Subject: Manure robot for our lease fleet

We lease equipment to dairy farms. We need a self-driving robot that picks up manure from barn alleys and carries it to a pit. Farms use our machines hard and return them caked in dirt. We pressure-wash them, change the worn parts and send them out again. We want 300 a year. It is a middle-priced product: the purchase price matters, and so does every repair we pay for.

The alleys are solid or slatted concrete, with slopes up to 3% and 5 mm steps. The manure has straw in it, and there is no water to thin it. Gates are 1.75 m wide and the lowest rail is 760 mm above the floor. Each pass should clean at least 1.3 m, also along walls and kerbs. The robot must turn round within 3.6 m, carry 350 kg (about 350 litres) and drive at 6.5 m/min. Our trailer crane limits its empty mass to 700 kg.

It runs on 24 V, uses 500 W and works half an hour between charges. Our docks give 24 V and 25 A through two sprung contacts, one 44 mm above the other, centred 390 mm above the floor, on the right as you face its nose. 134 kHz transponders lie 40 mm deep in the floors. Our depots stock 400 x 110 mm solid-tyred wheels with five M12 holes on a 112 mm circle; please use them.

Cows and people share the alleys. The robot must stop when its front or rear touches something, and push no harder than 300 N. Stopping functions must meet ISO 13849, PL d, with an emergency stop toward each end. Cows will step on it.

The maker is a farm-machinery builder with machining, painting, assembly, sheet-metal and welding shops, and the usual suppliers of castings, forgings, plastics, rubber, electronics and drives.

# The design

Right and left are as seen facing the nose. Positions run from the nose toward the tail.

**Loads to carry**

Loaded, the robot weighs 625 + 350 = 975 kg. I estimate its centre of mass 150 mm ahead of the axle when full. With the front supports about 915 mm ahead, they take 150 / 915 = 16%, and each wheel takes 975 x 9.81 x 0.84 / 2 = 4.0 kN.

**Picking up and turning**

1. **A paddle rotor lifts the manure.** Suction wants a thin slurry, and there is no water. A chain conveyor would put many joints in the dirt. Five paddles sweep manure up a curved trough and through four ports into the tank. The trough spans 73 degrees and the paddles stand 72 apart, so one rubber tip always wipes it.

2. **A stripper empties the paddles.** At 20 rpm the tips see only 2.09² x 0.255 = 1.1 m/s², so sticky manure won't fly off. A sprung polyethylene blade reaches down between the paddles. A ramp behind each tip lowers it to the next paddle, and lifts it when the rotor backs off a jam.

3. **Two driven wheels steer, and skids carry the nose.** The axle line lies 1,130 mm behind the nose, with a wheel on either side of the tank. The wing tips then sweep a radius of 1.61 m, a 3.2 m circle. With the axle at 1,700 mm the circle would be 4.2 m, over the limit. Castors would need swivel room beside the intake. The skids' heels float in slots, so they take no weight off the wheels.

4. **The wings fold.** A rigid 1.5 m scraper would jam on every wall. Each wing folds 30 degrees inward when its polyethylene shoe meets a wall, and yields 12 degrees backward when struck. The rubber spans about 1.5 m.

**Tank and frame**

5. **The tank is part of the frame.** Two 7.94 mm side plates, 740 mm apart inside, hold trough, floor and rear wall. Up to the weir at 560 mm they enclose about 350 litres. Side plates of 12.7 mm would add about 84 kg and break the 700 kg limit.

6. **The floor falls 4 degrees to a rear gate.** A 15-degree floor would cost about 86 litres. Winning them back raises the robot by 108 mm to 793 mm, above the rail. The price is slower emptying of stiff manure.

7. **Tubes cross the tank at the wheels.** Each wheel load acts 232 mm outside its side plate, a moment of 4.0 x 0.232 = 0.93 kN m. Two 63.5 mm tubes stand opposite each bracket's legs and set the left moment against the right one.

8. **One actuator holds the gate.** The full tank presses with 4.1 kPa x 0.094 m² = 390 N, or 49 N m about the hinge. The sponge seal adds 35 kPa x 0.021 m² x 0.125 m = 92 N m. The actuator gives 2,500 N x 69 mm = 172 N m.

**Drives**

| | Needed | Available |
|---|---|---|
| Each wheel, 3% slope | 29 N m, plus 31 for skid friction at 0.2 | 120 N m rated |
| Each wheel, 5 mm step on that slope | 4.0 kN x 44.4 mm = 178; 238 in all | 250 N m peak, also the gear unit's rating |
| Rotor, one full pocket | about 10 kg at 0.2 m: 20 N m, plus rubbing and straw | 90 rated, 180 peak |

9. **The wheel and rotor motors are all 24 V, 250 W, 1,500 rpm.** The wheels turn at 1,500 / 290 = 5.2 rpm, which is 6.5 m/min. The rotor's gear unit is 75:1, with a slip clutch at 190 N m. Wheel motors have spring-applied brakes.

10. **The axles suit the overhang.** The wheel's middle lies 43.5 mm outside the outer 6207. Bending in the 35 mm axle there is 4.0 kN x 43.5 mm = 174 N m, or 41 MPa. Even tripled by the notch at the shoulder, that is 123 MPa, against about 160 MPa for turned 304 in fatigue.

**Stopping among cows**

11. **Nose, wings and tail each sense a touch.** A sprung bar ahead of the nose is held by 2 x 33 N x 93 / 95 = 65 N, less the help of its own weight, and has 43 mm of travel, 0.4 s at driving speed. A wing yields at about (300 N x 0.135 m - 9 N m) / 0.33 m = 95 N at its tip. Within 105 mm of its hinge it takes over 300 N, so the load sensing in point 12 must act there too. A pressure-sensitive edge crosses the tail.

12. **A wedged wing needs a second guard.** Yielding swings the tip nearly 60 mm outward, so a wing against a kerb can't yield. There a sudden rise in wheel-motor current stops the drives, at an estimated 250 N. A 5 mm step sets this off too, since climbing it takes 2 x 178 / 0.2 = 1,780 N. Load sensing in the wings' mounts must replace it; its trip force has to be found by test, and it adds cost.

13. **Two stop buttons.** One stands on a recessed step in the tail's shoulder beside the isolator, the other in the left cover near the nose.

**Power and wiring**

14. **Two 12 V, 100 Ah gel batteries.** Half an hour at 500 W takes 250 Wh, 10% of their charge; a 40 Ah pair would give up 26% each trip. The dock's 600 W returns it in about 25 minutes, before losses. The batteries sit low, ahead of the wheels.

15. **Circuit boards, contactors and safety controller sit in one IP66 box under the left cover.** Cables run in clips along the side plates and cross through the hollow middle beam and through grommets in nose and tail. The transponder antenna hangs under the tank floor, about 70 mm above the ground.

**Making 300 a year**

- Frame, rotor, wings and panels: stainless steel 304, laser-cut, bent or rolled, then welded. Press tools for so many sheet parts wouldn't pay. Tabs and slots locate the main plates.
- Bearing pads: faced and bored in line after the frame is welded, because welding moves them. The rotor hubs are bored in line after the drum is welded.
- Shafts, pins and hubs: turned from stainless bar.
- Side covers: rotomoulded HDPE with a 6 mm wall and 3 degrees of draft, then routed. Their rear screws sit in slots that let the plastic move 6 mm each way with heat.
- Skids, shoes and stripper blade: routed or milled polyethylene. The skids and shoes are the ultra-high molecular weight grade.
- Wiping blades: die-cut nitrile rubber, clamped on spacers that set the squeeze from 10 to 8 mm.
- Bought: motors, gear units, bearings, seals, wheels, batteries, actuator, gas springs, sensors, safety controller and switches.

**Assembly and service**

1. Weld the frame, then machine its bearing seats.
2. Hang the gate and its actuator.
3. Fit the trough's rubber, lower the rotor in, and push its stub shafts in from outside.
4. Fit the rotor drive, stripper and antenna.
5. Fit wheel drives, wings, skids, nose sensors and trip bar.
6. Fit control box, charging contacts and batteries.
7. Bolt on the wheels, then panels, lids and covers.

The front lid opens about 60 degrees over the rotor. Rotor tips, floor blade and wing rubbers have slots for resetting by 8, 6 and 10 mm. Worn skids go down by 4 mm, twice.

**Check against the brief**

| Target | Verdict |
|---|---|
| 1.75 m gate | Met: 1.55 m over the shoes |
| 760 mm rail | Met: 685 mm at the lid hinge |
| 1.3 m cleaned | Met: about 1.5 m with wings open. Missed at the foot of a wall: the shoes hold the rubber about 24 mm off. It must reach out past them, and cleaning along walls be tested |
| Turn within 3.6 m | Met: 3.2 m |
| 350 kg, 350 litres | Met by volume; filling above the ports, whose tops are at 480 mm, and emptying to be tested |
| 700 kg empty | Met: 625 kg |
| 6.5 m/min | Met at the motors' rated speed |
| 3% slope | Met for torque, with 60 N m a wheel left for scraping. Missed where the slope begins: the floor rises 10.5 mm at the wing tips, and the shoes clear it by only 7 mm. Their soles must sit higher than 10.5 mm even when the skids have worn by 4 mm, and the flange be checked for the deeper sag under a hoof |
| 5 mm step | Missed: the current guard stops the drives there. Torque to be tested: only 12 N m a wheel to spare on the slope, for scraping and rolling. If they take more, the gear units must be stronger and the wheel drivers' current limits higher |
| 24 V, 500 W | Missed at full rated load: shaft power is 318 W, but the motors draw 23 A x 24 V = 552 W, besides the electronics. The draw in use is to be tested, and the rotor driver's limit lowered if it passes 500 W, since the wheels need theirs for the step |
| Half an hour | Met: 10% of the charge at 500 W |
| Dock, wheels | Met: the contacts' side, height and spacing match, and so do the hubs. Open: the gel pair needs about 28 V to charge. If the docks give only 24 V, a step-up charger must be added |
| Transponders | To be tested: about 110 mm from the antenna |
| Stop on touch, 300 N, PL d | Missed along the flanks, between the wings under the bar, which at 425 mm passes over someone lying there, under the tail's edge, which at 400 mm does the same in reverse, and at the corners: at the tail beside the 940 mm edge, and at the nose beside the 940 mm bar, above the wings. The edge must wrap round the tail's corners and the bar widen, both as far out as the edges along the flanks. Touch sensing must also reach from the bar down to the front tube's lower edge, 56 mm above the floor, since an arm or leg passes under the front plate, with the bar's holding force worked out again. At the tail it must reach from the edge down to the shut gate's lower edge, at 48 mm, as far out as the tyres and clear of the gate's swing. Elsewhere to be tested: sensors, edge and safety controller are rated PL d, the whole chain isn't yet proven |
| Emergency stops | Met: one toward each end |
| Pressure washing | Not shown: control box, motors and gear units are IP66, actuator, isolator, sensor distributor, sounder and safety edge IP67, and cable glands IP68, none of which covers high-pressure jets. They need IP69K or shields, then a test |
| Straw, slats, hooves | Missed for a hoof, about 2 kN, on the lids: the front one bends for good at 205 MPa x 880 mm³ x 4 / 860 mm = 0.84 kN, and the rear one, which spans about 590 mm, at 1.2 kN. Both need ribs. The rest to be tested |
| Middle price | Not costed: purchase and repairs must be, before release |

Weak spots: a trodden wing sags 7 mm before its shoe grounds, which strains the flange at the hinge. Heavy, dried manure may push a wing back and cause false stops. Heaped manure may do the same at the nose once its touch sensing reaches lower. A hand can pass under the front tube and be caught by the rotor, so the nose needs a warning sign. That alone isn't enough: a device must stop the rotor before a hand reaches it, and is still to be found. The flanks have no touch sensor of their own. In a turn they could crush someone against a wall, so pressure-sensitive edges must run along both, out past the tyres and clear of the charging contacts and the front stop button.

The model that follows still lacks the wider and lower touch sensing, the flank edges, the wings' load sensing, the higher shoes, the longer wing rubber, the lids' ribs, the washing protection and the rotor's hand guard and warning sign. It can't be released until it has them all.

design.py (build123d, millimetres) builds the pieces and their assembly, and ends with product, the parts list, where each made piece names the folder of its shop programs. Its other words: bodies: what moves as one, the first standing still; joins: how the copies of a body hold; joints: a tree, each at 0 in the pose drawn; stops: copies that meet at the end of a range; loops: pins that close a linkage; couples: gears, screws, belts and cables; followers: pushed along until they touch; rolls: how it runs on the floor; springs: their two ends; cables: drawn only; order: each copy with the way it comes from, and how far; show: about six seconds of the product at work; along: threaded on before the wire is fixed; limbs: a latch, tab or flap that bends as part of its piece; carries: the load of its use; yearly: how many are made in a year; spec: the ratings, loads, sizes and flows of such a product; drives: what moves each axis; tools: tool points with their payload; unit: two parts of one bought reducer or screw. Part 1 of 5:

FILE: design.py
"""Manure-collecting barn robot. x across, y from the nose to the tail, z up; it drives toward -y. Copy 1 of a pair is at +x."""

import functools
import math

from build123d import *


def sin(angle):
    return math.sin(math.radians(angle))


def cos(angle):
    return math.cos(math.radians(angle))


def tan(angle):
    return math.tan(math.radians(angle))


def step(start, angle, along, left=0):
    """The point that lies so far along a heading from start, and so far to the left of it."""
    return (start[0] + along * cos(angle) - left * sin(angle), start[1] + along * sin(angle) + left * cos(angle))


def heading(start, end):
    return math.degrees(math.atan2(end[1] - start[1], end[0] - start[0]))


def row(count, pitch):
    return [(k - (count - 1) / 2) * pitch for k in range(count)]


def ring(count, diameter, first=0):
    return [step((0, 0), first + 360 * k / count, diameter / 2) for k in range(count)]


def grid(across, along):
    return [(u, v) for u in row(2, across) for v in row(2, along)]


SIDES = (1, -1)
ORIGIN = (0, 0)

# Stock
T_SKIN, T_THIN, T_WALL, T_PLATE, T_HEAVY, T_THICK = 2.28, 3.04, 4.76, 6.35, 7.94, 12.7  # sheet gauges
BEND_R = {T_SKIN: 3, T_THIN: 4, T_WALL: 6, T_HEAVY: 12}
T_RUBBER, SPACER_D, SPACER_L, SPACER_HOLE = 10, 12, 8, 12.5  # the rubber blades are squeezed by a fifth, down onto spacers
TIP_SPACER_D, TIP_SPACER_HOLE = 10, 10.5  # the same for M6
TAB_W, TAB_H, TAB_PLAY, SLOT_MIN = 40, 6, 0.2, 5.6  # tabs and slots locate the frame's plates, and are welded shut
T_FOAM, FOAM_SQUEEZE, T_PAD, PAD_SQUEEZE = 10, 3, 6, 2  # closed-cell sponge, about 35 kPa at this squeeze
CLEAR = {3: 3.4, 4: 4.5, 6: 6.6, 8: 9, 10: 11, 12: 13.5}  # ISO 273 clearance holes
LEAD_IN = 0.5
SINK_D = 13.44  # ISO 10642 M6

# Skin
LENGTH, NOSE_TOP, TOP_SLOPE, SKIN_R = 1900, 636, 1.45, 150
PANEL_W = 676
PLATE_LOW, NOSE_LOW, SEAM = 195, 462, 2
PANEL_SCREW_X, FRONT_SCREW_ZS = 318, (222, 331)
TRIP_NOTCH_W, TRIP_NOTCH_Z = 604, 405
ARM_SLOT_W, ARM_SLOT_Z = 13, 383  # the trip arms swing into the notch's ends
TAIL_LOW, TAIL_SCREW_ZS = 250, (330, 470)
LIP, LIP_SCREW_DROP, LIP_SCREW_XS = 42, 26, row(3, 220)  # the panels' turned-down lips
LID_FLANGE, LID_LIP = 25, 25
COVER_X, COVER_WALL, COVER_DRAFT, SHOULDER_R = 340, 6, 3, 120
FLANK_X, FLANK_Y, FLANK_Z, FLANK_PLAN_R, FLANK_CROWN_R = 604, 1080, 460, 9000, 3000
HEM_Z, SKIRT_Z, HEM_END, SKIRT_START = 190, 90, 130, 250
RECESS_X, RECESS_Z, RECESS_L, RECESS_H, RECESS_R, RECESS_DRAFT, BLEND_R = 548, 355, 200, 290, 40, 25, 12
RECESS_YS = (450, 1620)
COVER_SCREWS = [(y + 75, RECESS_Z + z) for y in RECESS_YS for z in row(2, 230)]
COVER_FLOAT, COVER_SPACER_L = 6, 6.5  # the plastic slides on spacers, so far each way at the rear screws
ARCH_R = 225


def top_z(y):
    return NOSE_TOP + y * tan(TOP_SLOPE)


# Frame and tank
SIDE_X, SIDE_INSET, SIDE_END_INSET = 370, 12, 24
SIDE_OUT, INSIDE_W = SIDE_X + T_HEAVY, 2 * SIDE_X
UPRIGHT_Y, SIDE_LOW = 30, 25
TUBE_D, TUBE_WALL, FRONT_TUBE = 63.5, 3, (75, 88)
BULKHEAD_Y, BULKHEAD_LOW, LEDGE = 158, 120, 38
REAR_WALL_Y, REAR_WALL_LOW = 1730, 42
REAR_FACE = REAR_WALL_Y + T_WALL
OUTLET_W, OUTLET_LOW, OUTLET_H = 540, 70, 135
FLOOR_FRONT_Z, WEIR_Z = 145, 560  # 350 litres below the weir
TROUGH_R, TROUGH_FROM, TROUGH_TO, TROUGH_FLAT = 255, -51, 22, 11  # the rubber tips wipe it, one at all times
LIP_LOW, LIP_TAB_Z, LIP_TAB_W = 22, 45, 20  # the trough's lip is turned straight down, and carries the floor blade
PORT_XS, PORT_W, PORT_LOW, PORT_H, FLAP_SCREW_Z, FLAP_LAP = row(4, 176), 160, 405, 75, 535, 15  # the ways through the weir, and their check flap
BEAM_Y, BEAM_SIZE, BEAM_DROP = 1075, 50.8, 12
BEAM_MID = (BEAM_Y + BEAM_SIZE / 2, top_z(BEAM_Y) - BEAM_DROP - BEAM_SIZE / 2)
CHEEK_X, CHEEK_FLANGE_X = 288.9, 337
NOSE_TAB_ZS, TAIL_TAB_ZS = (240, 540), (330, 580)
LIFTING_HOLES, LIFTING_D = [(100, 565), (1800, 600)], 30  # for shackles, under the covers
NOSE_WAY, TAIL_WAY, POWER_WAY, ANTENNA_WAY, WAY_D, GROMMET_BORE = (69, 310), (1800, 440), (1820, 535), (965, 78), 40, 32  # cable ways
LID_SCREW_XS, MOUNT_HOLE, VENT_D = row(2, 560), 19.08, 10

# Rotor and stripper
ROTOR = (420, 268)  # its rubber tips clear the floor by three times the wear step of the skids
PADDLES, PADDLE_FACE, PADDLE_TIP, RUBBER_ROOT, RUBBER_TIP, TIP_SCREW, TIP_WEAR = 5, 172, 168, 131, 193, 152, 8
DISC_X, DISC_TIP, DISC_TIP_CUT = 368, 191, 6  # the discs' edges are flush with the paddles' faces and the ramps
RAMP_NOSE, RAMP_SLOPE = (148, -200), 12  # behind each tip a ramp lets the stripper down to the next paddle, and lifts it when the rotor is backed off
PADDLE_L = 2 * (DISC_X - T_PLATE)
TIP_SCREW_XS = row(7, 110)
BAR_W, CLAMP_DEPTH = 32, T_WALL + SPACER_L  # the clamp bars, and how far they lie behind a paddle's or wing's face
ROTOR_HUB_D, ROTOR_HUB_SPIGOT, ROTOR_HUB_L, STUB_END_D, STUB_D = 57, 45, 60, 26, 30
PAD_D, PAD_T, PAD_SPIGOT, PAD_RECESS, DRAIN_D, ROTOR_SEAL_D, SEAL_W = 130, 16, 62, 12, 4, 47, 7
UNIT_X, UNIT_BOLTS, UNIT_FLANGE, UNIT_H, UNIT_PILOT = SIDE_OUT + PAD_T, ring(4, 100, 45), 9.5, 32.2, 80  # piloted flange bearing UCFC206
ROTOR_GEAR_X, GEAR_FLOAT, IDLE_END_X = 429, 0.3, 440
ARM_ANGLE, ARM_L, ARM_BUSH_D, ARM_PIN_D, ARM_BUSH_L = 140, 150, 30, 16, 16
TORQUE_POST_D, TORQUE_PIN_L = 25.4, 20
PULSE_R, PULSE_DEPTH, PULSE_GAP = 50, 18, 32  # one tooth a paddle
PULSE_BRACKET_Z = ROTOR[1] + 87
STRIPPER, STRIPPER_ANGLE, STRIPPER_ARM, STRIPPER_BEND = (340, 595), -11, 234, -90  # its arm spans the paddles, and its nose reaches down between them
STRIPPER_TUBE_D, STRIPPER_TUBE_WALL, STRIPPER_W = 25.4, 3, 738
STRIPPER_KNEE, STRIPPER_NOSE = (STRIPPER_ARM, -T_THIN / 2), 105
BLADE_T, BLADE_ROOT, BLADE_END, BLADE_BEVEL = 10, 15, 135, 6
BLADE_SCREWS = [(x, u) for x in row(4, 200) for u in (35, 85)]
STRIPPER_SCREW_X, STRIPPER_PIN_X, BOSS_D, BOSS_L, BOSS_SPIGOT = 345, 320, 44, 20, 32
BLADE_EDGE = step(STRIPPER, STRIPPER_ANGLE, *step(STRIPPER_KNEE, STRIPPER_BEND, BLADE_END, -BLADE_T))
ROTOR_ANGLE = heading(ROTOR, BLADE_EDGE) + math.degrees(math.acos(PADDLE_FACE / math.dist(ROTOR, BLADE_EDGE)))  # the edge lies on a paddle

# Floor blade and skids
FLOOR_SCREW_Z, FLOOR_BLADE_H, FLOOR_BLADE_WEAR = 38, 55, 6  # the blade is set down in slots as it wears
FLOOR_BLADE_LOW = 1  # the tyres' sag brings its edge down to the floor
SKID_FROM, SKID_TO, SKID_H, SKID_T, SKID_NOSE = 45, 700, 70, 40, (30, 14)
TOE_SCREW_YS, HEEL_SCREW_Y, SKID_SCREW_Z = (100, 215), 615, 42  # none lies within the rotor's sweep
SKID_SCREW_YS = (*TOE_SCREW_YS, HEEL_SCREW_Y)
SKID_STEPS, SKID_STEP = 3, (26, 4)  # each next set of holes puts a worn skid 4 lower
SKID_SLEEVE_D, SKID_SLEEVE_HOLE = 16, 16.5  # the front screws are tightened on steel sleeves as long as the skid is thick, and carry the nose
HEEL_SLEEVE_D, HEEL_SLEEVE_L, HEEL_FLOAT = 12, 41, 6  # the skid's heel floats in slots: it takes no weight off the wheels, and is free to grow with heat
GUIDE_L, GUIDE_FOOT, GUIDE_LOW, GUIDE_H, GUIDE_ANGLE = 76, 40, 18, 34, 157

# Wings
WING_HINGE, WING_ROOT = (415, 50), (8, -59)
WING_SWEEP, WING_RUN, WING_TIP_SWEEP, WING_TIP_RUN, WING_R = -23, 283, -71, 165, 150
WING_LOW, WING_TOP, WING_FLANGE_W, WING_TIP_W, WING_RUBBER_H = 24, 75, 50, 32, 73
WING_KNEE = step(WING_ROOT, WING_SWEEP, WING_RUN)
WING_TIP = step(WING_KNEE, WING_TIP_SWEEP, WING_TIP_RUN)
WING_TONGUE = step(WING_ROOT, WING_SWEEP, -90)  # the rubber runs on past the upright, and lies on the inlet guide
TONGUE_ROOT, TONGUE_BEND = step(WING_ROOT, WING_SWEEP, -8, T_WALL + T_RUBBER / 2), 28  # there it bends as the wing folds
WING_SCREWS = [(step(WING_ROOT, WING_SWEEP, s), WING_SWEEP) for s in (20, 105, 190)] + [(step(WING_TIP, WING_TIP_SWEEP, -72), WING_TIP_SWEEP)]
WING_SCREW_Z, WING_WEAR = (WING_LOW + WING_TOP) / 2, 10
SHOE_MID, SHOE_L, SHOE_T, SHOE_R, SHOE_SCREWS = -24, 76, 18, 12, row(2, 24)  # along the wing from its tip
SHOE_LOW, SHOE_BEVEL = 7, (22, 10)  # a wing that is trodden on springs down onto this sole before its flange yields
WING_FOLD, WING_YIELD = 30, 12  # inward along a wall, and backward when it strikes something
KNUCKLE_D, KNUCKLE_LOW, KNUCKLE_L = 50, 94, 110
GUSSET_Z, GUSSET_TAB, DECK_Z, DECK_TAB = 100, 85, 190, 40
WING_WALL, WING_TAIL, WING_PAD = SIDE_OUT - WING_HINGE[0], 165, 20  # the tail of a wing that has yielded lies on the side plate with its pad
TAIL_FACE = (WING_WALL + WING_TAIL * sin(WING_YIELD)) / cos(WING_YIELD)
TAIL_END = step((TAIL_FACE, WING_TAIL), 90 - WING_YIELD, WING_PAD)
TAIL_EDGE = [(55, 5), (TAIL_END[0] + 20, TAIL_END[1])]  # it meets the stop pin when the wing is folded
PLUNGER, PLUNGER_D, PLUNGER_L, PLUNGER_ROD, PLUNGER_STROKE = (185, WING_TOP + T_THICK / 2), 24, 70, 12, 32  # M24 x 1.5; the open wing's tail rests on it
PIVOT_D, PIVOT_PLAY, PIVOT_FLATS = 20, 0.04, 14
WING_PIN_D, WING_PIN_SPIGOT, WING_PIN_COLLAR = 30, 26, 38
BUSHES = {PIVOT_D: (23, 16.5, 30, 1.5), WING_PIN_D: (34, 26, 42, 2)}  # flanged plain bushes: seat, length, flange and its thickness
END_PLAY, BUSH_PLAY = 0.5, 0.12
LEVER_L, LEVER_W, LEVER_ANGLE, VANE_R, VANE_ANGLE = 85, 28, 45, 80, 34
LEVER_Z = KNUCKLE_LOW + KNUCKLE_L + BUSHES[WING_PIN_D][3]
STRIPPER_LEVER_X = SIDE_OUT + BOSS_L + BUSHES[PIVOT_D][3] + END_PLAY
POST_D, POST_SPIGOT, POST_SPIGOT_L, POST_HEAD, STOP_L, HOOK_H, HOOK_GROOVE = 12.7, 9, 4, 6, 20, 18, 4.2
SPRING_WIRE, SPRING_D, SPRING_COILS, SPRING_FREE, SPRING_SPAN, SPRING_ANGLE = 3.5, 30, 22, 126, 162, 110
WING_HOOK = step(ORIGIN, LEVER_ANGLE, LEVER_L)
WING_ANCHOR = step(WING_HOOK, SPRING_ANGLE, SPRING_SPAN)
WING_STOP = step(ORIGIN, -WING_FOLD, *step(TAIL_EDGE[1], heading(*TAIL_EDGE), -70, -POST_D / 2))
STRIPPER_HOOK = step(STRIPPER, -90, LEVER_L)
STRIPPER_ANCHOR = step(STRIPPER_HOOK, 180, SPRING_SPAN)
SENSOR_D, SENSOR_L, SENSOR_GAP, SENSOR_NUT, SENSOR_LAP = 18, 60, 4, 4, 3  # M18 x 1; at rest its target reaches so far past its axis
FOLD_SENSOR = step(ORIGIN, LEVER_ANGLE + VANE_ANGLE, VANE_R - 12, -SENSOR_LAP)
STRIKE_SENSOR = step(ORIGIN, LEVER_ANGLE, VANE_R - 12, SENSOR_LAP - LEVER_W / 2)

# Hinge shafts of trip bar, gate and lid
SHAFT_D, SHAFT_L, SHAFT_HOLE, CLIP_GROOVE_D, CLIP_GROOVE_W = 12.7, 613, 13, 10, 1.3  # E-clip DIN 6799 10
HINGE_X, HINGE_PLAY = 298, 2.3  # outer face of the moving lugs, and the room on each side for welding tolerance
HINGE_WASHER = (13, 20, 2)  # ISO 7092 M12: it fills that room on the right, where both clips sit; the left side floats
LUG_X = HINGE_X - T_WALL / 2
SLEEVE_D, SLEEVE_FLANGE_D, SLEEVE_FLANGE = 17, 22, 2

# Trip bar
BAR, BAR_D, BAR_L, BAR_CHAMFER = (-60, 425), 15.875, 940, 1
FLAP_TOP, FLAP_ANGLE, FLAP_INSIDE = (0, 459), 28, 14
SLOT_XS, SLOT_L, SLOT_W, SLOT_FROM_TOP = row(4, 130), 56, 12, 46
TRIP, TRIP_ANGLE, TAIL_L, TRIP_STOP_RADIUS = (45, 520), 22, 93, 45
TRIP_HOOK = step(TRIP, 0, TAIL_L)
TRIP_SPRING_WIRE, TRIP_SPRING_D, TRIP_SPRING_COILS, TRIP_SPRING_FREE, TRIP_SPRING_SPAN = 1.6, 14, 36, 81, 120
TRIP_ANCHOR = step(TRIP_HOOK, -90, TRIP_SPRING_SPAN)
TRIP_STOPS = [step(TRIP, 0, TRIP_STOP_RADIUS, -(LEVER_W + POST_D) / 2), step(TRIP, TRIP_ANGLE, TRIP_STOP_RADIUS, (LEVER_W + POST_D) / 2)]
TRIP_SENSOR = step(TRIP, 0, 75, SENSOR_LAP - LEVER_W / 2)

# Gate
GATE, GATE_W, GATE_LOW, GATE_TOP = (1762, 262), 2 * (HINGE_X - T_WALL), 48, 226
GATE_SEAL_W, GATE_TOE = 15, 24  # the ribs' toes land on the rear wall, and so set the seal's squeeze
GATE_Y = REAR_FACE + T_FOAM - FOAM_SQUEEZE
GATE_BACK = GATE_Y + T_PLATE
STIFFENER_L, STIFFENER_DEPTH, STIFFENER_Z = 560, 40, 120
WALL_RIB_DEPTH, WALL_RIB_LOW, WALL_RIB_TOP = 30, 300, 605
STROKE, ACTUATOR_SHUT, GATE_ARM = 100, 205, 69  # linear actuator 24 V, 2500 N
GATE_TRAVEL = STROKE - 3  # it shuts on its overload cut-off, with stroke in hand
GATE_PIN = (GATE[0] + GATE_ARM, GATE[1] - GATE_TRAVEL / 2)
ACTUATOR_PIN = (GATE_PIN[0], GATE_PIN[1] + ACTUATOR_SHUT + GATE_TRAVEL)
GATE_OPEN = 2 * math.degrees(math.atan(GATE_TRAVEL / 2 / GATE_ARM))
FORK_GAP, FORK_PIN_D, FORK_HOLE, EYE_R = 21, 9.95, 10.3, 12
PIN_HEAD, PIN_TIP, FORK_GROOVE, STRUT_GROOVE = 3, 4, (8, 1.1), (6, 0.8)  # E-clips DIN 6799 8 and 6
FORK_X = (FORK_GAP + T_WALL) / 2

# Front lid
LID_HINGE, LID_LUG_R, LID_REAR = (1055, 673), 12, 1066
LID_TAB_W, LID_TAB_L = 135, 24
HINGE_STRIP_Y, HINGE_STRIP_H = 1039, 18  # an upstand ahead of the hinge shaft
LATCH_Y, LATCH_HOLE, LATCH_FLATS, LATCH_NOTCH = 188, 22.5, 20.2, 40  # the usual cut-out of a quarter-turn latch
STRUT_X, STRUT_OUT, STRUT_EYE, STRUT_PIN_D = 312, 385, 10, 7.9  # gas springs 8/18
STRUT_FOOT, STRUT_HEAD, STRUT_LUG_L = (990, 583), (720, 633), 120
STRUT_SHUT = math.dist(STRUT_FOOT, STRUT_HEAD)


def lid_angle(strut):
    """At the hinge, between the two ends of a gas spring of that length."""
    foot, head = math.dist(LID_HINGE, STRUT_FOOT), math.dist(LID_HINGE, STRUT_HEAD)
    return math.degrees(math.acos((foot**2 + head**2 - strut**2) / (2 * foot * head)))


LID_OPEN = math.floor(10 * (lid_angle(STRUT_OUT) - lid_angle(STRUT_SHUT))) / 10
LID_SENSOR, FLAG_Y, FLAG_LOW, FLAG_W, FLAG_FOOT = (110, 578), 207, 566, 40, 30

# Wheel drives
AXLE_Y, WHEEL_R, WHEEL_X, WHEEL_W, RIM_R = 1130, 200, 610, 110, 150
TREAD_BLOCKS, TREAD_DEPTH, TREAD_GROOVE = 30, 9, 12
BRACKET_X, BRACKET_W, BRACKET_LOW, BRACKET_TOP = 480, 220, 110, 300
HOUSING_FROM, HOUSING_TO, HOUSING_D, HOUSING_SPIGOT, HOUSING_FLANGE_D, HOUSING_FLANGE = 476, 590, 92, 88, 138, 12
AXLE_D, AXLE_SEAL_D, AXLE_FROM, SHOULDER_X, HUB_X = 35, 45, 392, 575, 594
BEARING_D, BEARING_W, INNER_BEARING_X, WHEEL_SEAL_D, SPACER_PLAY = 72, 17, 484, 62, 0.1  # bearing 6207
AXLE_SEAT_D, AXLE_RELIEF_D, AXLE_CLIP_GROOVE, BORE_CLIP_GROOVE = AXLE_D + 0.01, AXLE_D - 0.1, (33, 1.6), (75, 2.65)  # k6; grooves for DIN 471 35 and DIN 472 72
HUB_D, HUB_FLANGE, HUB_PILOT, HUB_L, WHEEL_DISC = 146, 14, 66.5, 56, 8
WHEEL_BOLTS = ring(5, 112, 18)  # five M12 on a circle of 112
KEY_L = 50  # DIN 6885 A
KEYS = {AXLE_D: (10, 8, 5, 3.3), STUB_D: (8, 7, 4, 3.3), STUB_END_D: (8, 7, 4, 3.3)}  # width, height, depth in shaft and in hub
CAP_D, CAP_T = 50, 6
GEAR_W, GEAR_R, GEAR_OFFSET, GEAR_TOP, GEAR_REGISTER = 90, 75, 30, 118, 5  # hypoid gear unit
GEAR_BOLTS = ring(6, 116, 30)
AXLE_KEY_XS = (BRACKET_X - GEAR_W / 2, HUB_X + HUB_L / 2)
STUB_KEY_XS = (DISC_X - ROTOR_HUB_L / 2, ROTOR_GEAR_X + GEAR_W / 2)
MOTOR_D, MOTOR_L, MOTOR_FLANGE, MOTOR_FLANGE_T, MOTOR_BOLTS, MOTOR_SHAFT, HOOD_L = 96, 170, 100, 10, 84, 14, 66
WHEEL_RATIO, ROTOR_RATIO = 290, 75

# Electrics
CONTACT, BLOCK_L, BLOCK_H, BLOCK_T, BLOCK_R = (425, 390), 110, 76, 32, 6
CONTACT_W, CONTACT_SLOT, CONTACT_L, CONTACT_PITCH, CONTACT_SEAT, CONTACT_SCREWS = 22, 22.5, 96, 44, 28, 48
CONTACT_SLEEVE_D, CONTACT_SLEEVE_HOLE = 12.7, 13
BLOCK_SCREWS, BLOCK_SINK_D, WINDOW_GAP = [(u, 0) for u in row(2, 84)], 17, 3  # the block stands on the frame, in a window of the cover
BATTERY_L, BATTERY_W, BATTERY_H, BATTERY_PLAY, BATTERY_Y, TRAY_Z = 330, 172, 220, 2, 755, 130  # 12 V, 100 Ah block
BATTERY_X, BATTERY_OUT = SIDE_OUT + BATTERY_PLAY + BATTERY_W / 2, SIDE_OUT + 2 * BATTERY_PLAY + BATTERY_W
TERMINAL_X, TERMINAL_PITCH, TERMINAL_H, TERMINAL_THREAD, TERMINAL_FUSE_H = 40, 250, 10, 12, 24
TRAY_LIP, STRAP_W, STRAP_SCREWS, STRAP_SCREW_Z, STRAP_PAD_L, STRAP_PAD_X = 36, 70, 44, 405, 60, 435
BOX, BOX_L, BOX_H, BOX_DEPTH, BOX_WALL, BOX_LID, BOX_BOSS = (1465, 370), 400, 400, 110, 4, 20, 10
MOUNT_D, MOUNT_L = 19.05, 16
MOUNT_SEAT, WALL_MOUNT_L = MOUNT_D + 0.2, MOUNT_L + T_HEAVY  # posts and mounts stand in holes, flush with the far face
BOX_X = SIDE_OUT + MOUNT_L
BOX_MOUNTS, BOX_LID_SCREWS = grid(330, 330), grid(376, 376)
GLAND_D = 20  # M20 x 1.5
GLAND_ROWS = (55, 88)
FRONT_GLANDS = {"trunk": (-40, 0), "minus": (5, 0), "charge in": (50, 0), "left brake": (140, 0),
                "antenna": (-40, 1), "rotor motor": (5, 1), "right motor": (50, 1), "left motor": (95, 1), "right brake": (140, 1)}  # height, row
REAR_GLANDS = {"charge out": (-160, 0), "edge": (-85, 0), "level": (-40, 0), "stop": (-85, 1), "gate": (-40, 1), "plus": (5, 1)}
GLANDS = {name: (end, v, GLAND_ROWS[k]) for end, glands in zip(SIDES, (FRONT_GLANDS, REAR_GLANDS)) for name, (v, k) in glands.items()}  # end wall, height, depth
SOUNDER, SOUNDER_L = (1, 95, GLAND_ROWS[0]), 18  # it speaks outward from an entry of its own
BOARD_T, STANDOFF_L, STANDOFF_HOLE = 1.6, 12, 4.2
DRIVER_SIZE, DRIVER_AT = (96, 76), [(u, 110) for u in row(3, 104)]
CONTROLLER_SIZE, CONTROLLER_AT = (130, 90), (85, -10)
BOARD_INSET, BOARD_HOLE = 5, 3.2
DRIVER_PLUGS, POLE_PITCH = {"supply": (-22, -27), "signal": (20, -32), "brake": (-22, 31), "motor": (20, 27)}, 9.52
DRIVER_MOUTH, CONTROLLER_MOUTH = (8, 7), (5, 4)  # a terminal takes its wires from the side, so far ahead of its pins and above the board
CONTROLLER_PLUGS = {"rotor": (-38, 37), "right": (0, 37), "left": (38, 37), "trunk": (57, 17), "antenna": (57, 0), "first coil": (-57, -12), "second coil": (-57, 12), "safety": (20, 25), "charger": (42, 25),
                    "radio": (-44, -37), "gyroscope": (-25, -37), "level": (-6, -37), "sounder": (-38, -22), "gate": (18, -37), "supply": (42, -37)}
MODULES = {"contactor": [(-15, -10), (-70, -10), (-15, -100)], "fuse": [(-125, -10), (-160, -10), (30, -135)], "gyroscope": [(-90, -70)], "radio": [(55, -80)], "minus bar": [(135, -95)],
           "safety": [(-90, -145)], "diode": [(105, -150)]}
MODULE_SIZES = {"contactor": (44, 42, 58, 90), "fuse": (44, 26, 28, 90), "gyroscope": (44, 26, 18, 0), "radio": (44, 26, 18, 0), "minus bar": (44, 26, 16, 0),
                "safety": (100, 45, 40, 0), "diode": (70, 24, 30, 0)}  # length, width, depth, way of the feet
FOOT_W, FOOT_T = 14, 3
NOSE_MOUNT_Y = BULKHEAD_Y + T_WALL - WALL_MOUNT_L  # the distributor stands off the steel
ANTENNA_ALONG, ANTENNA_SIZE, ANTENNA_SCREWS = 200, (300, 56, 36), 270  # it hangs under the tank's floor and faces the ground
LEVEL, LEVEL_L = (-335, 130), 45  # level transmitter in the rear wall
HUB_BOX_Z, HUB_BOX_SIZE, HUB_BOX_SCREWS = 380, (226, 50, 28), 206  # sensor distributor
CLIP_WALL, CLIP_REACH, CLIP_FOOT = 2.8, 10, 2.2  # P-clips DIN 3016
CLIPS = {6: [(1, 700, 560)], 8: [(-1, 320, 410), (-1, 830, 510), (-1, 780, 470), (-1, 1420, 620), (-1, 1690, 620)], 10: [(-1, 780, 550)]}  # by the cable's diameter: side, y, z
NICHE_W, NICHE_ANGLES, NICHE_FALL = 300, (24, 76), 5  # the switches stand on a step in the tail's shoulder, within the skin's line; it drains to the rear
SWITCH_Y, STOP_X, ISOLATOR_X = 46, 80, -80  # from the step's back wall, and across
FRONT_STOP, BUTTON_HOLE = (385, 450), 22.3  # a second stop button, in the left cover's recess beside the intake; 22 mm panel fittings
ISOLATOR_D, ISOLATOR_HOLE, ISOLATOR_SCREWS, ISOLATOR_FLANGE, ISOLATOR_DEPTH, ISOLATOR_STUDS = 50, 52, 72, 6, 32, 30  # sealed battery switch with two M8 studs
EDGE_Z, EDGE_L, EDGE_RAIL, EDGE_RUBBER = 400, 940, (25, 14), (30, 60)  # safety edge across the tail: height and depth of rail and profile
EDGE_SCREW_XS, EDGE_OUTLET_X, EDGE_OUTLET_D, EDGE_OUTLET_L = row(4, 160), -160, 12, 16


# ---------------------------------------------------------------- features


def holes(points, diameter):
    with Locations(*points):
        Circle(diameter / 2, mode=Mode.SUBTRACT)


def rod(diameter, low, high, at=(ORIGIN,), mode=Mode.ADD):
    """Round steps along z."""
    with Locations(*[(*point, (low + high) / 2) for point in at]):
        Cylinder(diameter / 2, abs(high - low), mode=mode)


def bore(diameter, low, high, at=(ORIGIN,)):
    rod(diameter, low, high, at, Mode.SUBTRACT)


def block(xs, ys, zs, mode=Mode.ADD):
    with Locations((sum(xs) / 2, sum(ys) / 2, sum(zs) / 2)):
        Box(abs(xs[1] - xs[0]), abs(ys[1] - ys[0]), abs(zs[1] - zs[0]), mode=mode)


def drill(diameter, places, way, reach=20):
    """Holes through a wall, along way."""
    with Locations(*[Plane(place, z_dir=way).location for place in places]):
        Cylinder(diameter / 2, 2 * reach, mode=Mode.SUBTRACT)


def lead_in(part, *circles, size=LEAD_IN):
    """Chamfers the round edges about z, each given as (diameter, height)."""
    rounds = part.edges().filter_by(GeomType.CIRCLE)
    chamfer([e for e in rounds for d, z in circles if abs(e.radius - d / 2) < 0.001 and (e.arc_center - Vector(0, 0, z)).length < 0.001], size)


def shaft_keyway(diameter, middle):
    width, _, depth, _ = KEYS[diameter]
    with BuildPart() as room:
        with BuildSketch(Plane.YZ.offset(diameter / 2 - depth)):
            with Locations((0, middle)):
                SlotOverall(KEY_L, width, rotation=90)
        extrude(amount=2 * depth)
    return room.part


def hub_keyway(diameter, low, high):
    width, _, _, depth = KEYS[diameter]
    block((0, diameter / 2 + depth), row(2, width), (low, high), Mode.SUBTRACT)


def folded(path, thickness, radii=None, behind=0):
    """Section of a bent sheet that lies to the left of path, from behind on; radii are those of the path itself, or else the usual bend."""
    ways = [heading(a, b) for a, b in zip(path, path[1:])]
    turns = [0, *((b - a + 180) % 360 - 180 for a, b in zip(ways, ways[1:])), 0]
    faces = {d: [step(p, way, -d * tan(turn / 2), d) for p, way, turn in zip(path, [ways[0], *ways], turns)] for d in (behind, behind + thickness)}
    with BuildSketch() as section:
        Polygon(*faces[behind], *faces[behind + thickness][::-1], align=None)
        for k, turn in enumerate(turns[1:-1], 1):
            radius = (radii or {}).get(k) or BEND_R[thickness] + (thickness if turn > 0 else 0)
            for depth, corners in faces.items():
                fillet(section.vertices().sort_by_distance((*corners[k], 0))[0], radius - math.copysign(depth, turn))
    return section.sketch


def under_top(y, drop):
    return (y, top_z(y) - drop / cos(TOP_SLOPE))


def side_outline(inset, bottom, ends=None):
    """The robot seen from the side, so far inside its skin, and if need be further at nose and tail."""
    ends = ends or inset
    with BuildSketch() as outline:
        Polygon((ends, bottom), (LENGTH - ends, bottom), under_top(LENGTH - ends, inset), under_top(ends, inset), align=None)
        fillet(outline.vertices().sort_by(Axis.Y)[-2:], SKIN_R - inset)
    return outline.sketch


def slots(tabs, mode=Mode.SUBTRACT):
    """For tabs, each given as middle, heading, width and thickness."""
    for middle, angle, width, thickness in tabs:
        with Locations(middle):
            Rectangle(width + TAB_PLAY, max(thickness + TAB_PLAY, SLOT_MIN), rotation=angle, mode=mode)


def side_tabs(tabs):
    """On both edges of a cross wall."""
    with BuildPart() as bars:
        with BuildSketch(Plane.YZ):
            for middle, angle, width, thickness in tabs:
                with Locations(middle):
                    Rectangle(width, thickness, rotation=angle)
        extrude(amount=SIDE_X + TAB_H, both=True)
    return bars.part


def rounded_outline(*corners):
    """A polygon of (u, v) or (u, v, corner radius)."""
    with BuildSketch() as outline:
        Polygon(*[corner[:2] for corner in corners], align=None)
        for corner in corners:
            if len(corner) == 3:
                fillet(outline.vertices().sort_by_distance((*corner[:2], 0))[0], corner[2])
    return outline.sketch


def lug_outline(eye, radius, first, second):
    """A lug that stands on the line from first to second, with its flanks tangent to a round eye on the left of that line."""
    touch = [step(eye, heading(eye, foot) + way * math.degrees(math.acos(radius / math.dist(eye, foot))), radius) for foot, way in ((second, 1), (first, -1))]
    with BuildSketch() as outline:
        Polygon(first, second, *touch, align=None)
        with Locations(eye):
            Circle(radius)
    return outline.sketch


def drilled_strip(length, width, thickness, screw_xs, hole):
    with BuildPart() as strip:
        with BuildSketch():
            RectangleRounded(length, width, 3)
            holes([(x, 0) for x in screw_xs], hole)
        extrude(amount=thickness)
    return strip.part


# ---------------------------------------------------------------- skin


@functools.cache
def cover_body(inset):
    """The side cover as a full body, so far inside its skin: drafted rim, crowned flank, round shoulder, two recesses."""
    with BuildPart() as crown:
        with BuildSketch(Plane.XZ.offset(-FLANK_Y)):
            with Locations((FLANK_X - FLANK_CROWN_R, FLANK_Z)):
                Circle(FLANK_CROWN_R - inset)
            with Locations((COVER_X, RECESS_Z)):
                Rectangle(2 * COVER_X, 3 * RECESS_Z, mode=Mode.INTERSECT)
        revolve(axis=Axis((FLANK_X - FLANK_PLAN_R, FLANK_Y, 0), (0, 0, 1)), revolution_arc=8)
        mirror(about=Plane.XZ.offset(-FLANK_Y))
    with BuildPart() as body:
        for x in (COVER_X - 30, FLANK_X + 30):
            with BuildSketch(Plane.YZ.offset(x)):
                add(side_outline(inset / cos(COVER_DRAFT) + (x - COVER_X) * tan(COVER_DRAFT), SKIRT_Z - 30))
        loft(ruled=True)
        add(crown.part, mode=Mode.INTERSECT)
        flank_face = body.faces().filter_by(GeomType.TORUS).sort_by(SortBy.AREA)[-1]
        fillet([e for e in flank_face.edges() if e.center().Z > SKIRT_Z], SHOULDER_R - inset)
        floor_x = RECESS_X - inset
        for y in RECESS_YS:
            for x in (floor_x, FLANK_X + 10):
                grow = (x - RECESS_X) * tan(RECESS_DRAFT) + inset / cos(RECESS_DRAFT)
                with BuildSketch(Plane.YZ.offset(x)):
                    with Locations((y, RECESS_Z)):
                        RectangleRounded(RECESS_L + 2 * grow, RECESS_H + 2 * grow, RECESS_R + grow)
            loft(ruled=True, mode=Mode.SUBTRACT)
            fillet([e for e in body.edges(Select.NEW) if e.center().X > floor_x + 1], BLEND_R - inset)
            floor = body.faces().filter_by(Plane.YZ).sort_by_distance((floor_x, y, RECESS_Z))[0]
            fillet(floor.edges(), BLEND_R + inset)
    return body.part


HEM = [(0, HEM_Z), (HEM_END, HEM_Z), (SKIRT_START, SKIRT_Z), (LENGTH - SKIRT_START, SKIRT_Z), (LENGTH - HEM_END, HEM_Z), (LENGTH, HEM_Z)]
WINDOW = (BLOCK_L + 2 * WINDOW_GAP, BLOCK_H + 2 * WINDOW_GAP, BLOCK_R + WINDOW_GAP)


@functools.cache
def cover_shell():
    with BuildPart() as shell:
        add(cover_body(0))
        add(cover_body(COVER_WALL), mode=Mode.SUBTRACT)
        with BuildSketch(Plane.YZ.offset(COVER_X)):
            Polygon((-10, HEM_Z), *HEM[1:-1], (LENGTH + 10, HEM_Z), (LENGTH + 10, 2 * FLANK_Z), (-10, 2 * FLANK_Z), align=None)
            holes([(AXLE_Y, WHEEL_R)], 2 * ARCH_R)
            holes(COVER_SCREWS[:2], SPACER_HOLE)
            with Locations(*COVER_SCREWS[2:]):
                SlotCenterToCenter(2 * COVER_FLOAT, SPACER_HOLE, mode=Mode.SUBTRACT)
        extrude(amount=COVER_X, mode=Mode.INTERSECT)
    return shell.part


def make_right_cover():
    with BuildPart() as cover:
        add(cover_shell())
        with BuildSketch(Plane.YZ.offset(RECESS_X)):
            with Locations(CONTACT):
                RectangleRounded(*WINDOW)
        extrude(amount=-COVER_WALL, mode=Mode.SUBTRACT)
    return cover.part


def make_left_cover():
    with BuildPart() as cover:
        add(mirror(cover_shell(), about=Plane.YZ, mode=Mode.PRIVATE))
        drill(BUTTON_HOLE, [(-RECESS_X, *FRONT_STOP)], (1, 0, 0), COVER_WALL + 1)
    return cover.part


CLINCH_HOLE = 8.7
NOSE_LIP_Z, TAIL_LIP_Z = top_z(BULKHEAD_Y) - LIP_SCREW_DROP, top_z(REAR_FACE) - LIP_SCREW_DROP
REAR_LID_SCREW_YS = (BEAM_MID[0], REAR_WALL_Y - 24)


def make_nose_panel():
    with BuildPart() as panel:
        with BuildSketch(Plane.YZ):
            add(folded([under_top(BULKHEAD_Y, LIP), under_top(BULKHEAD_Y, 0), under_top(0, 0), (0, NOSE_LOW)], T_SKIN, {2: SKIN_R}))
        extrude(amount=PANEL_W / 2, both=True)
        drill(CLINCH_HOLE, [(x, BULKHEAD_Y, NOSE_LIP_Z) for x in LIP_SCREW_XS], (0, 1, 0), 5)
    return panel.part


def make_front_plate():
    with BuildPart() as plate:
        with BuildSketch(Plane.XZ):
            with Locations((0, (PLATE_LOW + NOSE_LOW - SEAM) / 2)):
                RectangleRounded(PANEL_W, NOSE_LOW - SEAM - PLATE_LOW, 3)
            with Locations((0, NOSE_LOW)):
                RectangleRounded(TRIP_NOTCH_W, 2 * (NOSE_LOW - TRIP_NOTCH_Z), 4, mode=Mode.SUBTRACT)
            with Locations(*[(s * (TRIP_NOTCH_W - ARM_SLOT_W) / 2, NOSE_LOW) for s in SIDES]):
                RectangleRounded(ARM_SLOT_W, 2 * (NOSE_LOW - ARM_SLOT_Z), 4, mode=Mode.SUBTRACT)
            holes([(s * PANEL_SCREW_X, z) for s in SIDES for z in FRONT_SCREW_ZS], CLEAR[8])
        extrude(amount=-T_SKIN)
    return plate.part


SHOULDER = under_top(LENGTH - SKIN_R, SKIN_R)  # the middle of the tail's rounding
NICHE_SILL, NICHE_HEAD = [step(SHOULDER, angle, SKIN_R - T_SKIN) for angle in NICHE_ANGLES]
NICHE_DEPTH = math.dist(NICHE_SILL, NICHE_HEAD) * cos(180 - NICHE_FALL - heading(NICHE_SILL, NICHE_HEAD))
NICHE_CORNER = step(NICHE_SILL, -NICHE_FALL, -NICHE_DEPTH)
NICHE_H = math.dist(NICHE_CORNER, NICHE_HEAD)
ISOLATOR_BOLTS = [(x, 0) for x in row(2, ISOLATOR_SCREWS)]


def make_tail_panel():
    with BuildPart() as panel:
        with BuildSketch(Plane.YZ):
            add(folded([(LENGTH, TAIL_LOW), under_top(LENGTH, 0), under_top(REAR_FACE, 0), under_top(REAR_FACE, LIP)], T_SKIN, {1: SKIN_R}))
        extrude(amount=PANEL_W / 2, both=True)
        drill(CLINCH_HOLE, [(x, REAR_FACE, TAIL_LIP_Z) for x in LIP_SCREW_XS], (0, 1, 0), 5)
        drill(CLEAR[8], [(s * PANEL_SCREW_X, LENGTH, z) for s in SIDES for z in TAIL_SCREW_ZS], (0, 1, 0))
        drill(CLEAR[6], [(x, LENGTH, EDGE_Z) for x in EDGE_SCREW_XS], (0, 1, 0))
        drill(EDGE_OUTLET_D + 0.5, [(EDGE_OUTLET_X, LENGTH, EDGE_Z)], (0, 1, 0))
        with BuildSketch(Plane.YZ):
            Polygon(SHOULDER, *[step(SHOULDER, angle, 2 * SKIN_R) for angle in NICHE_ANGLES], align=None)
        extrude(amount=NICHE_W / 2, both=True, mode=Mode.SUBTRACT)
    return panel.part


def make_switch_step():  # its corner is the origin
    with BuildPart() as niche:
        with BuildSketch(Plane.YZ):
            add(folded([(NICHE_DEPTH, 0), ORIGIN, (0, NICHE_H)], T_SKIN))
        extrude(amount=NICHE_W / 2, both=True)
        bore(BUTTON_HOLE, -T_SKIN, 0, [(STOP_X, SWITCH_Y)])
        bore(ISOLATOR_HOLE, -T_SKIN, 0, [(ISOLATOR_X, SWITCH_Y)])
        bore(CLEAR[6], -T_SKIN, 0, [(ISOLATOR_X + x, SWITCH_Y) for x, _ in ISOLATOR_BOLTS])
    return niche.part


@functools.cache
def make_step_cheek():  # closes each end of the switch step
    land = 3 * T_SKIN
    with BuildPart() as cheek:
        with BuildSketch(Plane.YZ):
            with Locations(step(NICHE_CORNER, -NICHE_FALL, -land, -land)):
                RectangleRounded(SKIN_R, SKIN_R, land, rotation=-NICHE_FALL, align=Align.MIN)
            with Locations(SHOULDER):
                Circle(SKIN_R - T_SKIN, mode=Mode.INTERSECT)
        extrude(amount=T_SKIN / 2, both=True)
    return cheek.part


def on_top(y):
    """The plane of the lids at y: its x across, its y toward the tail."""
    return Plane((0, y, top_z(y)), x_dir=(1, 0, 0), z_dir=(0, -sin(TOP_SLOPE), cos(TOP_SLOPE)))


def lid_tray(length, front_free, rear_free):
    """A lid from y = 0 on, its top at z = 0, with flanges turned down along the sides."""
    half, relief = PANEL_W / 2, BEND_R[T_SKIN] + T_SKIN + 2
    with BuildPart() as tray:
        with BuildSketch(Plane.XZ):
            add(folded([(half, -LID_FLANGE), (half, 0), (-half, 0), (-half, -LID_FLANGE)], T_SKIN))
        extrude(amount=-length)
        for s in SIDES:
            for ys in ((0, front_free), (length - rear_free, length)):
                block((s * half, s * (half - relief)), ys, (-LID_FLANGE, 0), Mode.SUBTRACT)
    return tray.part


FRONT_LID_Y, REAR_LID_Y = BULKHEAD_Y + SEAM, BEAM_Y + BEND_R[T_SKIN] + SEAM
HINGE_LUG_X = HINGE_X - 1.5 * T_WALL - HINGE_PLAY


def make_front_lid():
    length = LID_REAR - FRONT_LID_Y
    with BuildPart() as lid:
        add(lid_tray(length, LEDGE + 6, 12))
        with Locations(*[(s * HINGE_LUG_X, length, 0) for s in SIDES]):
            Box(T_WALL + 2 * HINGE_PLAY, 60, 10, mode=Mode.SUBTRACT)  # round the frame's hinge lugs
        with BuildSketch():
            with Locations((0, LATCH_Y - FRONT_LID_Y)):
                Circle(LATCH_HOLE / 2)
                Rectangle(LATCH_FLATS, LATCH_FLATS, mode=Mode.INTERSECT)
        extrude(amount=-T_SKIN, mode=Mode.SUBTRACT)
    return lid.part


def make_rear_lid():
    with BuildPart() as lid:
        add(on_top(REAR_LID_Y) * lid_tray(REAR_FACE - SEAM - REAR_LID_Y, BEAM_SIZE, LEDGE + 12))
        with BuildSketch(Plane.YZ):
            add(folded([under_top(BEAM_Y + BEAM_SIZE / 2, 0), under_top(BEAM_Y - T_SKIN, 0), under_top(BEAM_Y - T_SKIN, LID_LIP)], T_SKIN))
        extrude(amount=HINGE_LUG_X - 8, both=True)
        drill(CLEAR[6], [(x, *under_top(y, 0)) for y in REAR_LID_SCREW_YS for x in LID_SCREW_XS], on_top(0).z_dir)
    return lid.part


def make_lid_tab():
    with BuildPart() as tab:
        with BuildSketch():
            RectangleRounded(LID_TAB_W, LID_TAB_L, 4)
        extrude(amount=T_SKIN)
    return tab.part


def make_hinge_strip():
    with BuildPart() as strip:
        with BuildSketch(Plane.XZ):
            Rectangle(2 * (HINGE_X - T_WALL), HINGE_STRIP_H, align=(Align.CENTER, Align.MIN))
        extrude(amount=-T_SKIN)
    return strip.part


@functools.cache
def make_lid_lug():
    with BuildPart() as lug:
        with BuildSketch(Plane.YZ):
            y, z = LID_HINGE
            add(rounded_outline(under_top(y - 48, 0), under_top(LID_REAR, 0), (y + LID_LUG_R, z + LID_LUG_R, 10), (y - 10, z + LID_LUG_R, 14)))
            holes([LID_HINGE], SHAFT_HOLE)
        extrude(amount=T_WALL / 2, both=True)
    return lug.part


@functools.cache
def make_hinge_lug():
    with BuildPart() as lug:
        with BuildSketch(Plane.YZ):
            add(lug_outline(LID_HINGE, LID_LUG_R, (BEAM_Y, BEAM_MID[1] - 18), (BEAM_Y, BEAM_MID[1] + BEAM_SIZE / 2)))
            holes([LID_HINGE], SHAFT_HOLE)
        extrude(amount=T_WALL / 2, both=True)
    return lug.part


@functools.cache
def make_strut_lid_lug():
    with BuildPart() as lug:
        with BuildSketch(Plane.YZ):
            add(lug_outline(STRUT_HEAD, EYE_R, *[under_top(STRUT_HEAD[0] + EYE_R - along, T_SKIN) for along in (0, STRUT_LUG_L)]))
            holes([STRUT_HEAD], STRUT_PIN_D + 0.3)
        extrude(amount=T_PLATE / 2, both=True)
    return lug.part


@functools.cache
def make_strut_beam_lug():
    low = BEAM_MID[1] - BEAM_SIZE / 2
    with BuildPart() as lug:
        with BuildSketch(Plane.YZ):
            add(rounded_outline((BEAM_Y + BEAM_SIZE - 6, low), (STRUT_FOOT[0] - 14, low, 12), (STRUT_FOOT[0] - 14, STRUT_FOOT[1] - 16, 12), (BEAM_Y + BEAM_SIZE - 6, STRUT_FOOT[1] - 16, 12)))
            holes([STRUT_FOOT], STRUT_PIN_D + 0.3)
        extrude(amount=T_PLATE / 2, both=True)
    return lug.part

def make_lid_flag():  # seen by the lid's sensor
    with BuildPart() as flag:
        with BuildSketch(Plane.YZ):
            add(folded([under_top(FLAG_Y + FLAG_FOOT, T_SKIN), under_top(FLAG_Y, T_SKIN), (FLAG_Y, FLAG_LOW)], T_THIN))
        extrude(amount=FLAG_W / 2, both=True)
    return flag.part


# ---------------------------------------------------------------- frame and tank

STRUT_TUBES = [(AXLE_Y + y, BRACKET_TOP - TUBE_D / 4) for y in row(2, BRACKET_W + T_HEAVY)]  # they carry the wheels' moment across the tank


TROUGH_FOOT, WEIR_FOOT = step(step(ROTOR, TROUGH_FROM, TROUGH_R), TROUGH_FROM - 90, TROUGH_FLAT), step(step(ROTOR, TROUGH_TO, TROUGH_R), TROUGH_TO + 90, 20)
FLOOR_FRONT = (ROTOR[0] + math.sqrt((TROUGH_R + T_WALL) ** 2 - (ROTOR[1] - FLOOR_FRONT_Z) ** 2), FLOOR_FRONT_Z)
FLOOR_REAR = (REAR_WALL_Y, OUTLET_LOW)
FLOOR_L, FLOOR_ANGLE = math.dist(FLOOR_FRONT, FLOOR_REAR), heading(FLOOR_FRONT, FLOOR_REAR)
FLOOR_TABS, BRACKET_TAB_Z = (150, FLOOR_L - 100), 190
TABS = {  # in the side plates: middle, heading, width and thickness
    "bulkhead": [((BULKHEAD_Y + T_WALL / 2, z), 90, TAB_W, T_WALL) for z in (260, 560)],
    "trough": [((WEIR_FOOT[0] + T_WALL / 2, WEIR_Z - 2 * TAB_W), 90, TAB_W, T_WALL), ((TROUGH_FOOT[0] + T_WALL / 2, LIP_TAB_Z), 90, LIP_TAB_W, T_WALL)],
    "rear wall": [((REAR_WALL_Y + T_WALL / 2, z), 90, TAB_W, T_WALL) for z in (160, 560)],
    "floor": [(step(FLOOR_FRONT, FLOOR_ANGLE, along, -T_PLATE / 2), FLOOR_ANGLE, TAB_W, T_PLATE) for along in FLOOR_TABS],
    "drive bracket": [((y, BRACKET_TAB_Z), 90, TAB_W, T_HEAVY) for y, _ in STRUT_TUBES],
    "wing": [((WING_HINGE[1] + along, z + T_PLATE / 2), 0, TAB_W, T_PLATE) for along, z in ((GUSSET_TAB, GUSSET_Z), (DECK_TAB, DECK_Z))],
}
WAYS = {1: (NOSE_WAY, BEAM_MID), -1: (NOSE_WAY, BEAM_MID, TAIL_WAY, POWER_WAY, ANTENNA_WAY)}
STRAP_MOUNTS = [(BATTERY_Y + y, STRAP_SCREW_Z) for y in row(2, STRAP_SCREWS)]
CLIP_MOUNTS = {cable: [(side, (y, z - cable / 2 - CLIP_REACH)) for side, y, z in places] for cable, places in CLIPS.items()}
TORQUE_POST = step(ROTOR, ARM_ANGLE, ARM_L)


def skid_holes(rise, ys=SKID_SCREW_YS):
    return [(y + k * SKID_STEP[0], SKID_SCREW_Z + k * rise) for y in ys for k in range(SKID_STEPS)]


def side_plate(side):
    middle, seats = (CONTACT, BLOCK_SCREWS) if side > 0 else (BOX, BOX_MOUNTS)
    with BuildPart() as plate:
        with BuildSketch(Plane.YZ):
            add(side_outline(SIDE_INSET, PLATE_LOW, SIDE_END_INSET))
            add(rounded_outline((SIDE_END_INSET, PLATE_LOW), (UPRIGHT_Y, PLATE_LOW - 15), (UPRIGHT_Y, SIDE_LOW, 6), (SKID_TO, SIDE_LOW), (GATE[0], REAR_WALL_LOW - 2, 40), (LENGTH - SIDE_END_INSET, PLATE_LOW)))
            holes([ROTOR], PAD_SPIGOT + 0.2)
            holes([STRIPPER], BOSS_SPIGOT + 0.2)
            holes(WAYS[side], WAY_D)
            holes([TRIP, GATE], SHAFT_D + 5.3)  # the hinge shafts go in here
            holes([STRIPPER_ANCHOR], POST_SPIGOT + 0.2)
            holes([FRONT_TUBE, *STRUT_TUBES], VENT_D)  # the tubes breathe while they are welded
            holes(skid_holes(0), 8)
            holes([PLUNGER], PLUNGER_D)
            holes(LIFTING_HOLES, LIFTING_D)
            holes([*COVER_SCREWS, *STRAP_MOUNTS, *[step(middle, 0, *seat) for seat in seats], *[at for places in CLIP_MOUNTS.values() for s, at in places if s == side]], MOUNT_SEAT)
            if side < 0:
                holes([TORQUE_POST], TORQUE_POST_D + 0.2)
            slots([tab for tabs in TABS.values() for tab in tabs])
        extrude(amount=T_HEAVY / 2, both=True)
    return plate.part


def make_side_plate():
    return side_plate(1)


def make_left_side_plate():
    return side_plate(-1)


CHEEK_TAB_H = T_WALL - 1


def cheek_slots(heights):
    slots([((s * (CHEEK_X - T_WALL / 2), z), 90, TAB_W, T_WALL) for s in SIDES for z in heights], Mode.ADD)


def clear_of_covers(y):
    """Notches a cross wall's upper corners, where the covers reach over it."""
    for s in SIDES:
        block((s * (COVER_X - 4), s * SIDE_X), (y - 2 * LEDGE, y + 2 * LEDGE), (top_z(y) - 16, top_z(y) + 5), Mode.SUBTRACT)


def make_bulkhead():
    with BuildPart() as wall:
        with BuildSketch(Plane.YZ):
            add(folded([under_top(BULKHEAD_Y + LEDGE, T_SKIN), under_top(BULKHEAD_Y, T_SKIN), (BULKHEAD_Y, BULKHEAD_LOW)], T_WALL))
        extrude(amount=SIDE_X, both=True)
        add(side_tabs(TABS["bulkhead"]))
        clear_of_covers(BULKHEAD_Y)
        with BuildSketch(Plane.XZ.offset(-BULKHEAD_Y)):
            cheek_slots(NOSE_TAB_ZS)
        extrude(amount=-T_WALL, mode=Mode.SUBTRACT)
        drill(MOUNT_SEAT, [(x, BULKHEAD_Y, HUB_BOX_Z) for x in row(2, HUB_BOX_SCREWS)], (0, 1, 0))
        drill(CLEAR[6], [(x, BULKHEAD_Y, NOSE_LIP_Z) for x in LIP_SCREW_XS], (0, 1, 0))
        drill(SENSOR_D, [(LID_SENSOR[0], BULKHEAD_Y, LID_SENSOR[1])], (0, 1, 0))
        with BuildSketch(on_top(LATCH_Y)):
            RectangleRounded(LATCH_NOTCH, 36, 5)  # the latch's cam turns under the ledge beside it
        extrude(amount=-2 * T_WALL, mode=Mode.SUBTRACT)
    return wall.part


FLOOR_BLADE_AT = Pos(0, TROUGH_FOOT[0], FLOOR_SCREW_Z) * Rot(90, 0, 0)  # on a row of screws: z leaves the steel, and the rubber reaches toward -y
CHECK_FLAP_AT = Pos(0, WEIR_FOOT[0], FLAP_SCREW_Z) * Rot(90, 0, 0)


def sunk_screws(seat):
    with Locations(*[seat * Pos(X=x) for x in TIP_SCREW_XS]):
        CounterSinkHole(CLEAR[6] / 2, SINK_D / 2, T_WALL, counter_sink_angle=90)


def make_trough():  # rolled round the rotor, folded up into the weir and down into the lip
    wrap = TROUGH_TO - TROUGH_FROM
    path = [(WEIR_FOOT[0], WEIR_Z), WEIR_FOOT, step(ROTOR, TROUGH_FROM + wrap / 2, TROUGH_R / cos(wrap / 2)), TROUGH_FOOT, (TROUGH_FOOT[0], LIP_LOW)]
    with BuildPart() as trough:
        with BuildSketch(Plane.YZ):
            add(folded(path, T_WALL, {2: TROUGH_R}))
        extrude(amount=SIDE_X, both=True)
        add(side_tabs(TABS["trough"]))
        with BuildSketch(Plane.XZ.offset(-WEIR_FOOT[0])):
            with Locations(*[(x, PORT_LOW + PORT_H / 2) for x in PORT_XS]):
                RectangleRounded(PORT_W, PORT_H, 15)
        extrude(amount=-T_WALL, mode=Mode.SUBTRACT)
        sunk_screws(FLOOR_BLADE_AT)
        sunk_screws(CHECK_FLAP_AT)
    return trough.part


def spacer_holes(wear):
    """A row along x; slots let the rubber be set out as it wears."""
    with Locations(*[(x, wear / 2) for x in TIP_SCREW_XS]):
        if wear:
            SlotCenterToCenter(wear, TIP_SPACER_HOLE, rotation=90, mode=Mode.SUBTRACT)
        else:
            Circle(TIP_SPACER_HOLE / 2, mode=Mode.SUBTRACT)


def rubber_strip(length, root, reach, wear=0):
    """So far behind and beyond its row of screws."""
    with BuildPart() as strip:
        with BuildSketch():
            with Locations((0, (root - reach) / 2)):
                RectangleRounded(length, root + reach, 2)
            spacer_holes(wear)
        extrude(amount=T_RUBBER)
    return strip.part


def make_check_flap():  # the tank's load shuts it on the weir
    return rubber_strip(INSIDE_W - 20, BAR_W / 2, FLAP_SCREW_Z - PORT_LOW + FLAP_LAP)


def make_tank_floor():
    with BuildPart() as floor:
        with BuildSketch():
            Rectangle(INSIDE_W, FLOOR_L, align=(Align.CENTER, Align.MIN))
            with Locations(*[(0, along) for along in FLOOR_TABS]):
                Rectangle(INSIDE_W + 2 * TAB_H, TAB_W)
            holes([(x, ANTENNA_ALONG) for x in row(2, ANTENNA_SCREWS)], MOUNT_SEAT)
        extrude(amount=-T_PLATE)
    return floor.part


def make_rear_wall():
    with BuildPart() as wall:
        with BuildSketch(Plane.YZ):
            add(folded([(REAR_FACE, REAR_WALL_LOW), under_top(REAR_FACE, T_SKIN), under_top(REAR_WALL_Y - LEDGE, T_SKIN)], T_WALL))
        extrude(amount=SIDE_X, both=True)
        add(side_tabs(TABS["rear wall"]))
        clear_of_covers(REAR_WALL_Y)
        with BuildSketch(Plane.XZ.offset(-REAR_WALL_Y)):
            with Locations((0, OUTLET_LOW + OUTLET_H / 2)):
                RectangleRounded(OUTLET_W, OUTLET_H, 10)
            cheek_slots(TAIL_TAB_ZS)
        extrude(amount=-T_WALL, mode=Mode.SUBTRACT)
        drill(SENSOR_D, [(LEVEL[0], REAR_WALL_Y, LEVEL[1])], (0, 1, 0))
        drill(CLEAR[6], [(x, REAR_WALL_Y, TAIL_LIP_Z) for x in LIP_SCREW_XS], (0, 1, 0))
        drill(CLEAR[6], [(x, *under_top(REAR_LID_SCREW_YS[1], 0)) for x in LID_SCREW_XS], on_top(0).z_dir, 10)
    return wall.part


@functools.cache
def make_cross_tube():
    with BuildPart() as tube:
        rod(TUBE_D, -SIDE_X, SIDE_X)
        bore(TUBE_D - 2 * TUBE_WALL, -SIDE_X, SIDE_X)
    return tube.part


def make_middle_beam():  # also the cables' duct from side to side
    with BuildPart() as beam:
        with BuildSketch(Plane.YZ):
            RectangleRounded(BEAM_SIZE, BEAM_SIZE, 2 * TUBE_WALL)
            RectangleRounded(BEAM_SIZE - 2 * TUBE_WALL, BEAM_SIZE - 2 * TUBE_WALL, TUBE_WALL, mode=Mode.SUBTRACT)
        extrude(amount=SIDE_X, both=True)
        drill(MOUNT_HOLE, [(x, 0, top_z(BEAM_MID[0]) - BEAM_MID[1]) for x in LID_SCREW_XS], on_top(0).z_dir)
    return beam.part


CHEEK_BEND = BEND_R[T_WALL] + T_WALL
WELD_NUT_HOLE = 10.6  # DIN 929 M8
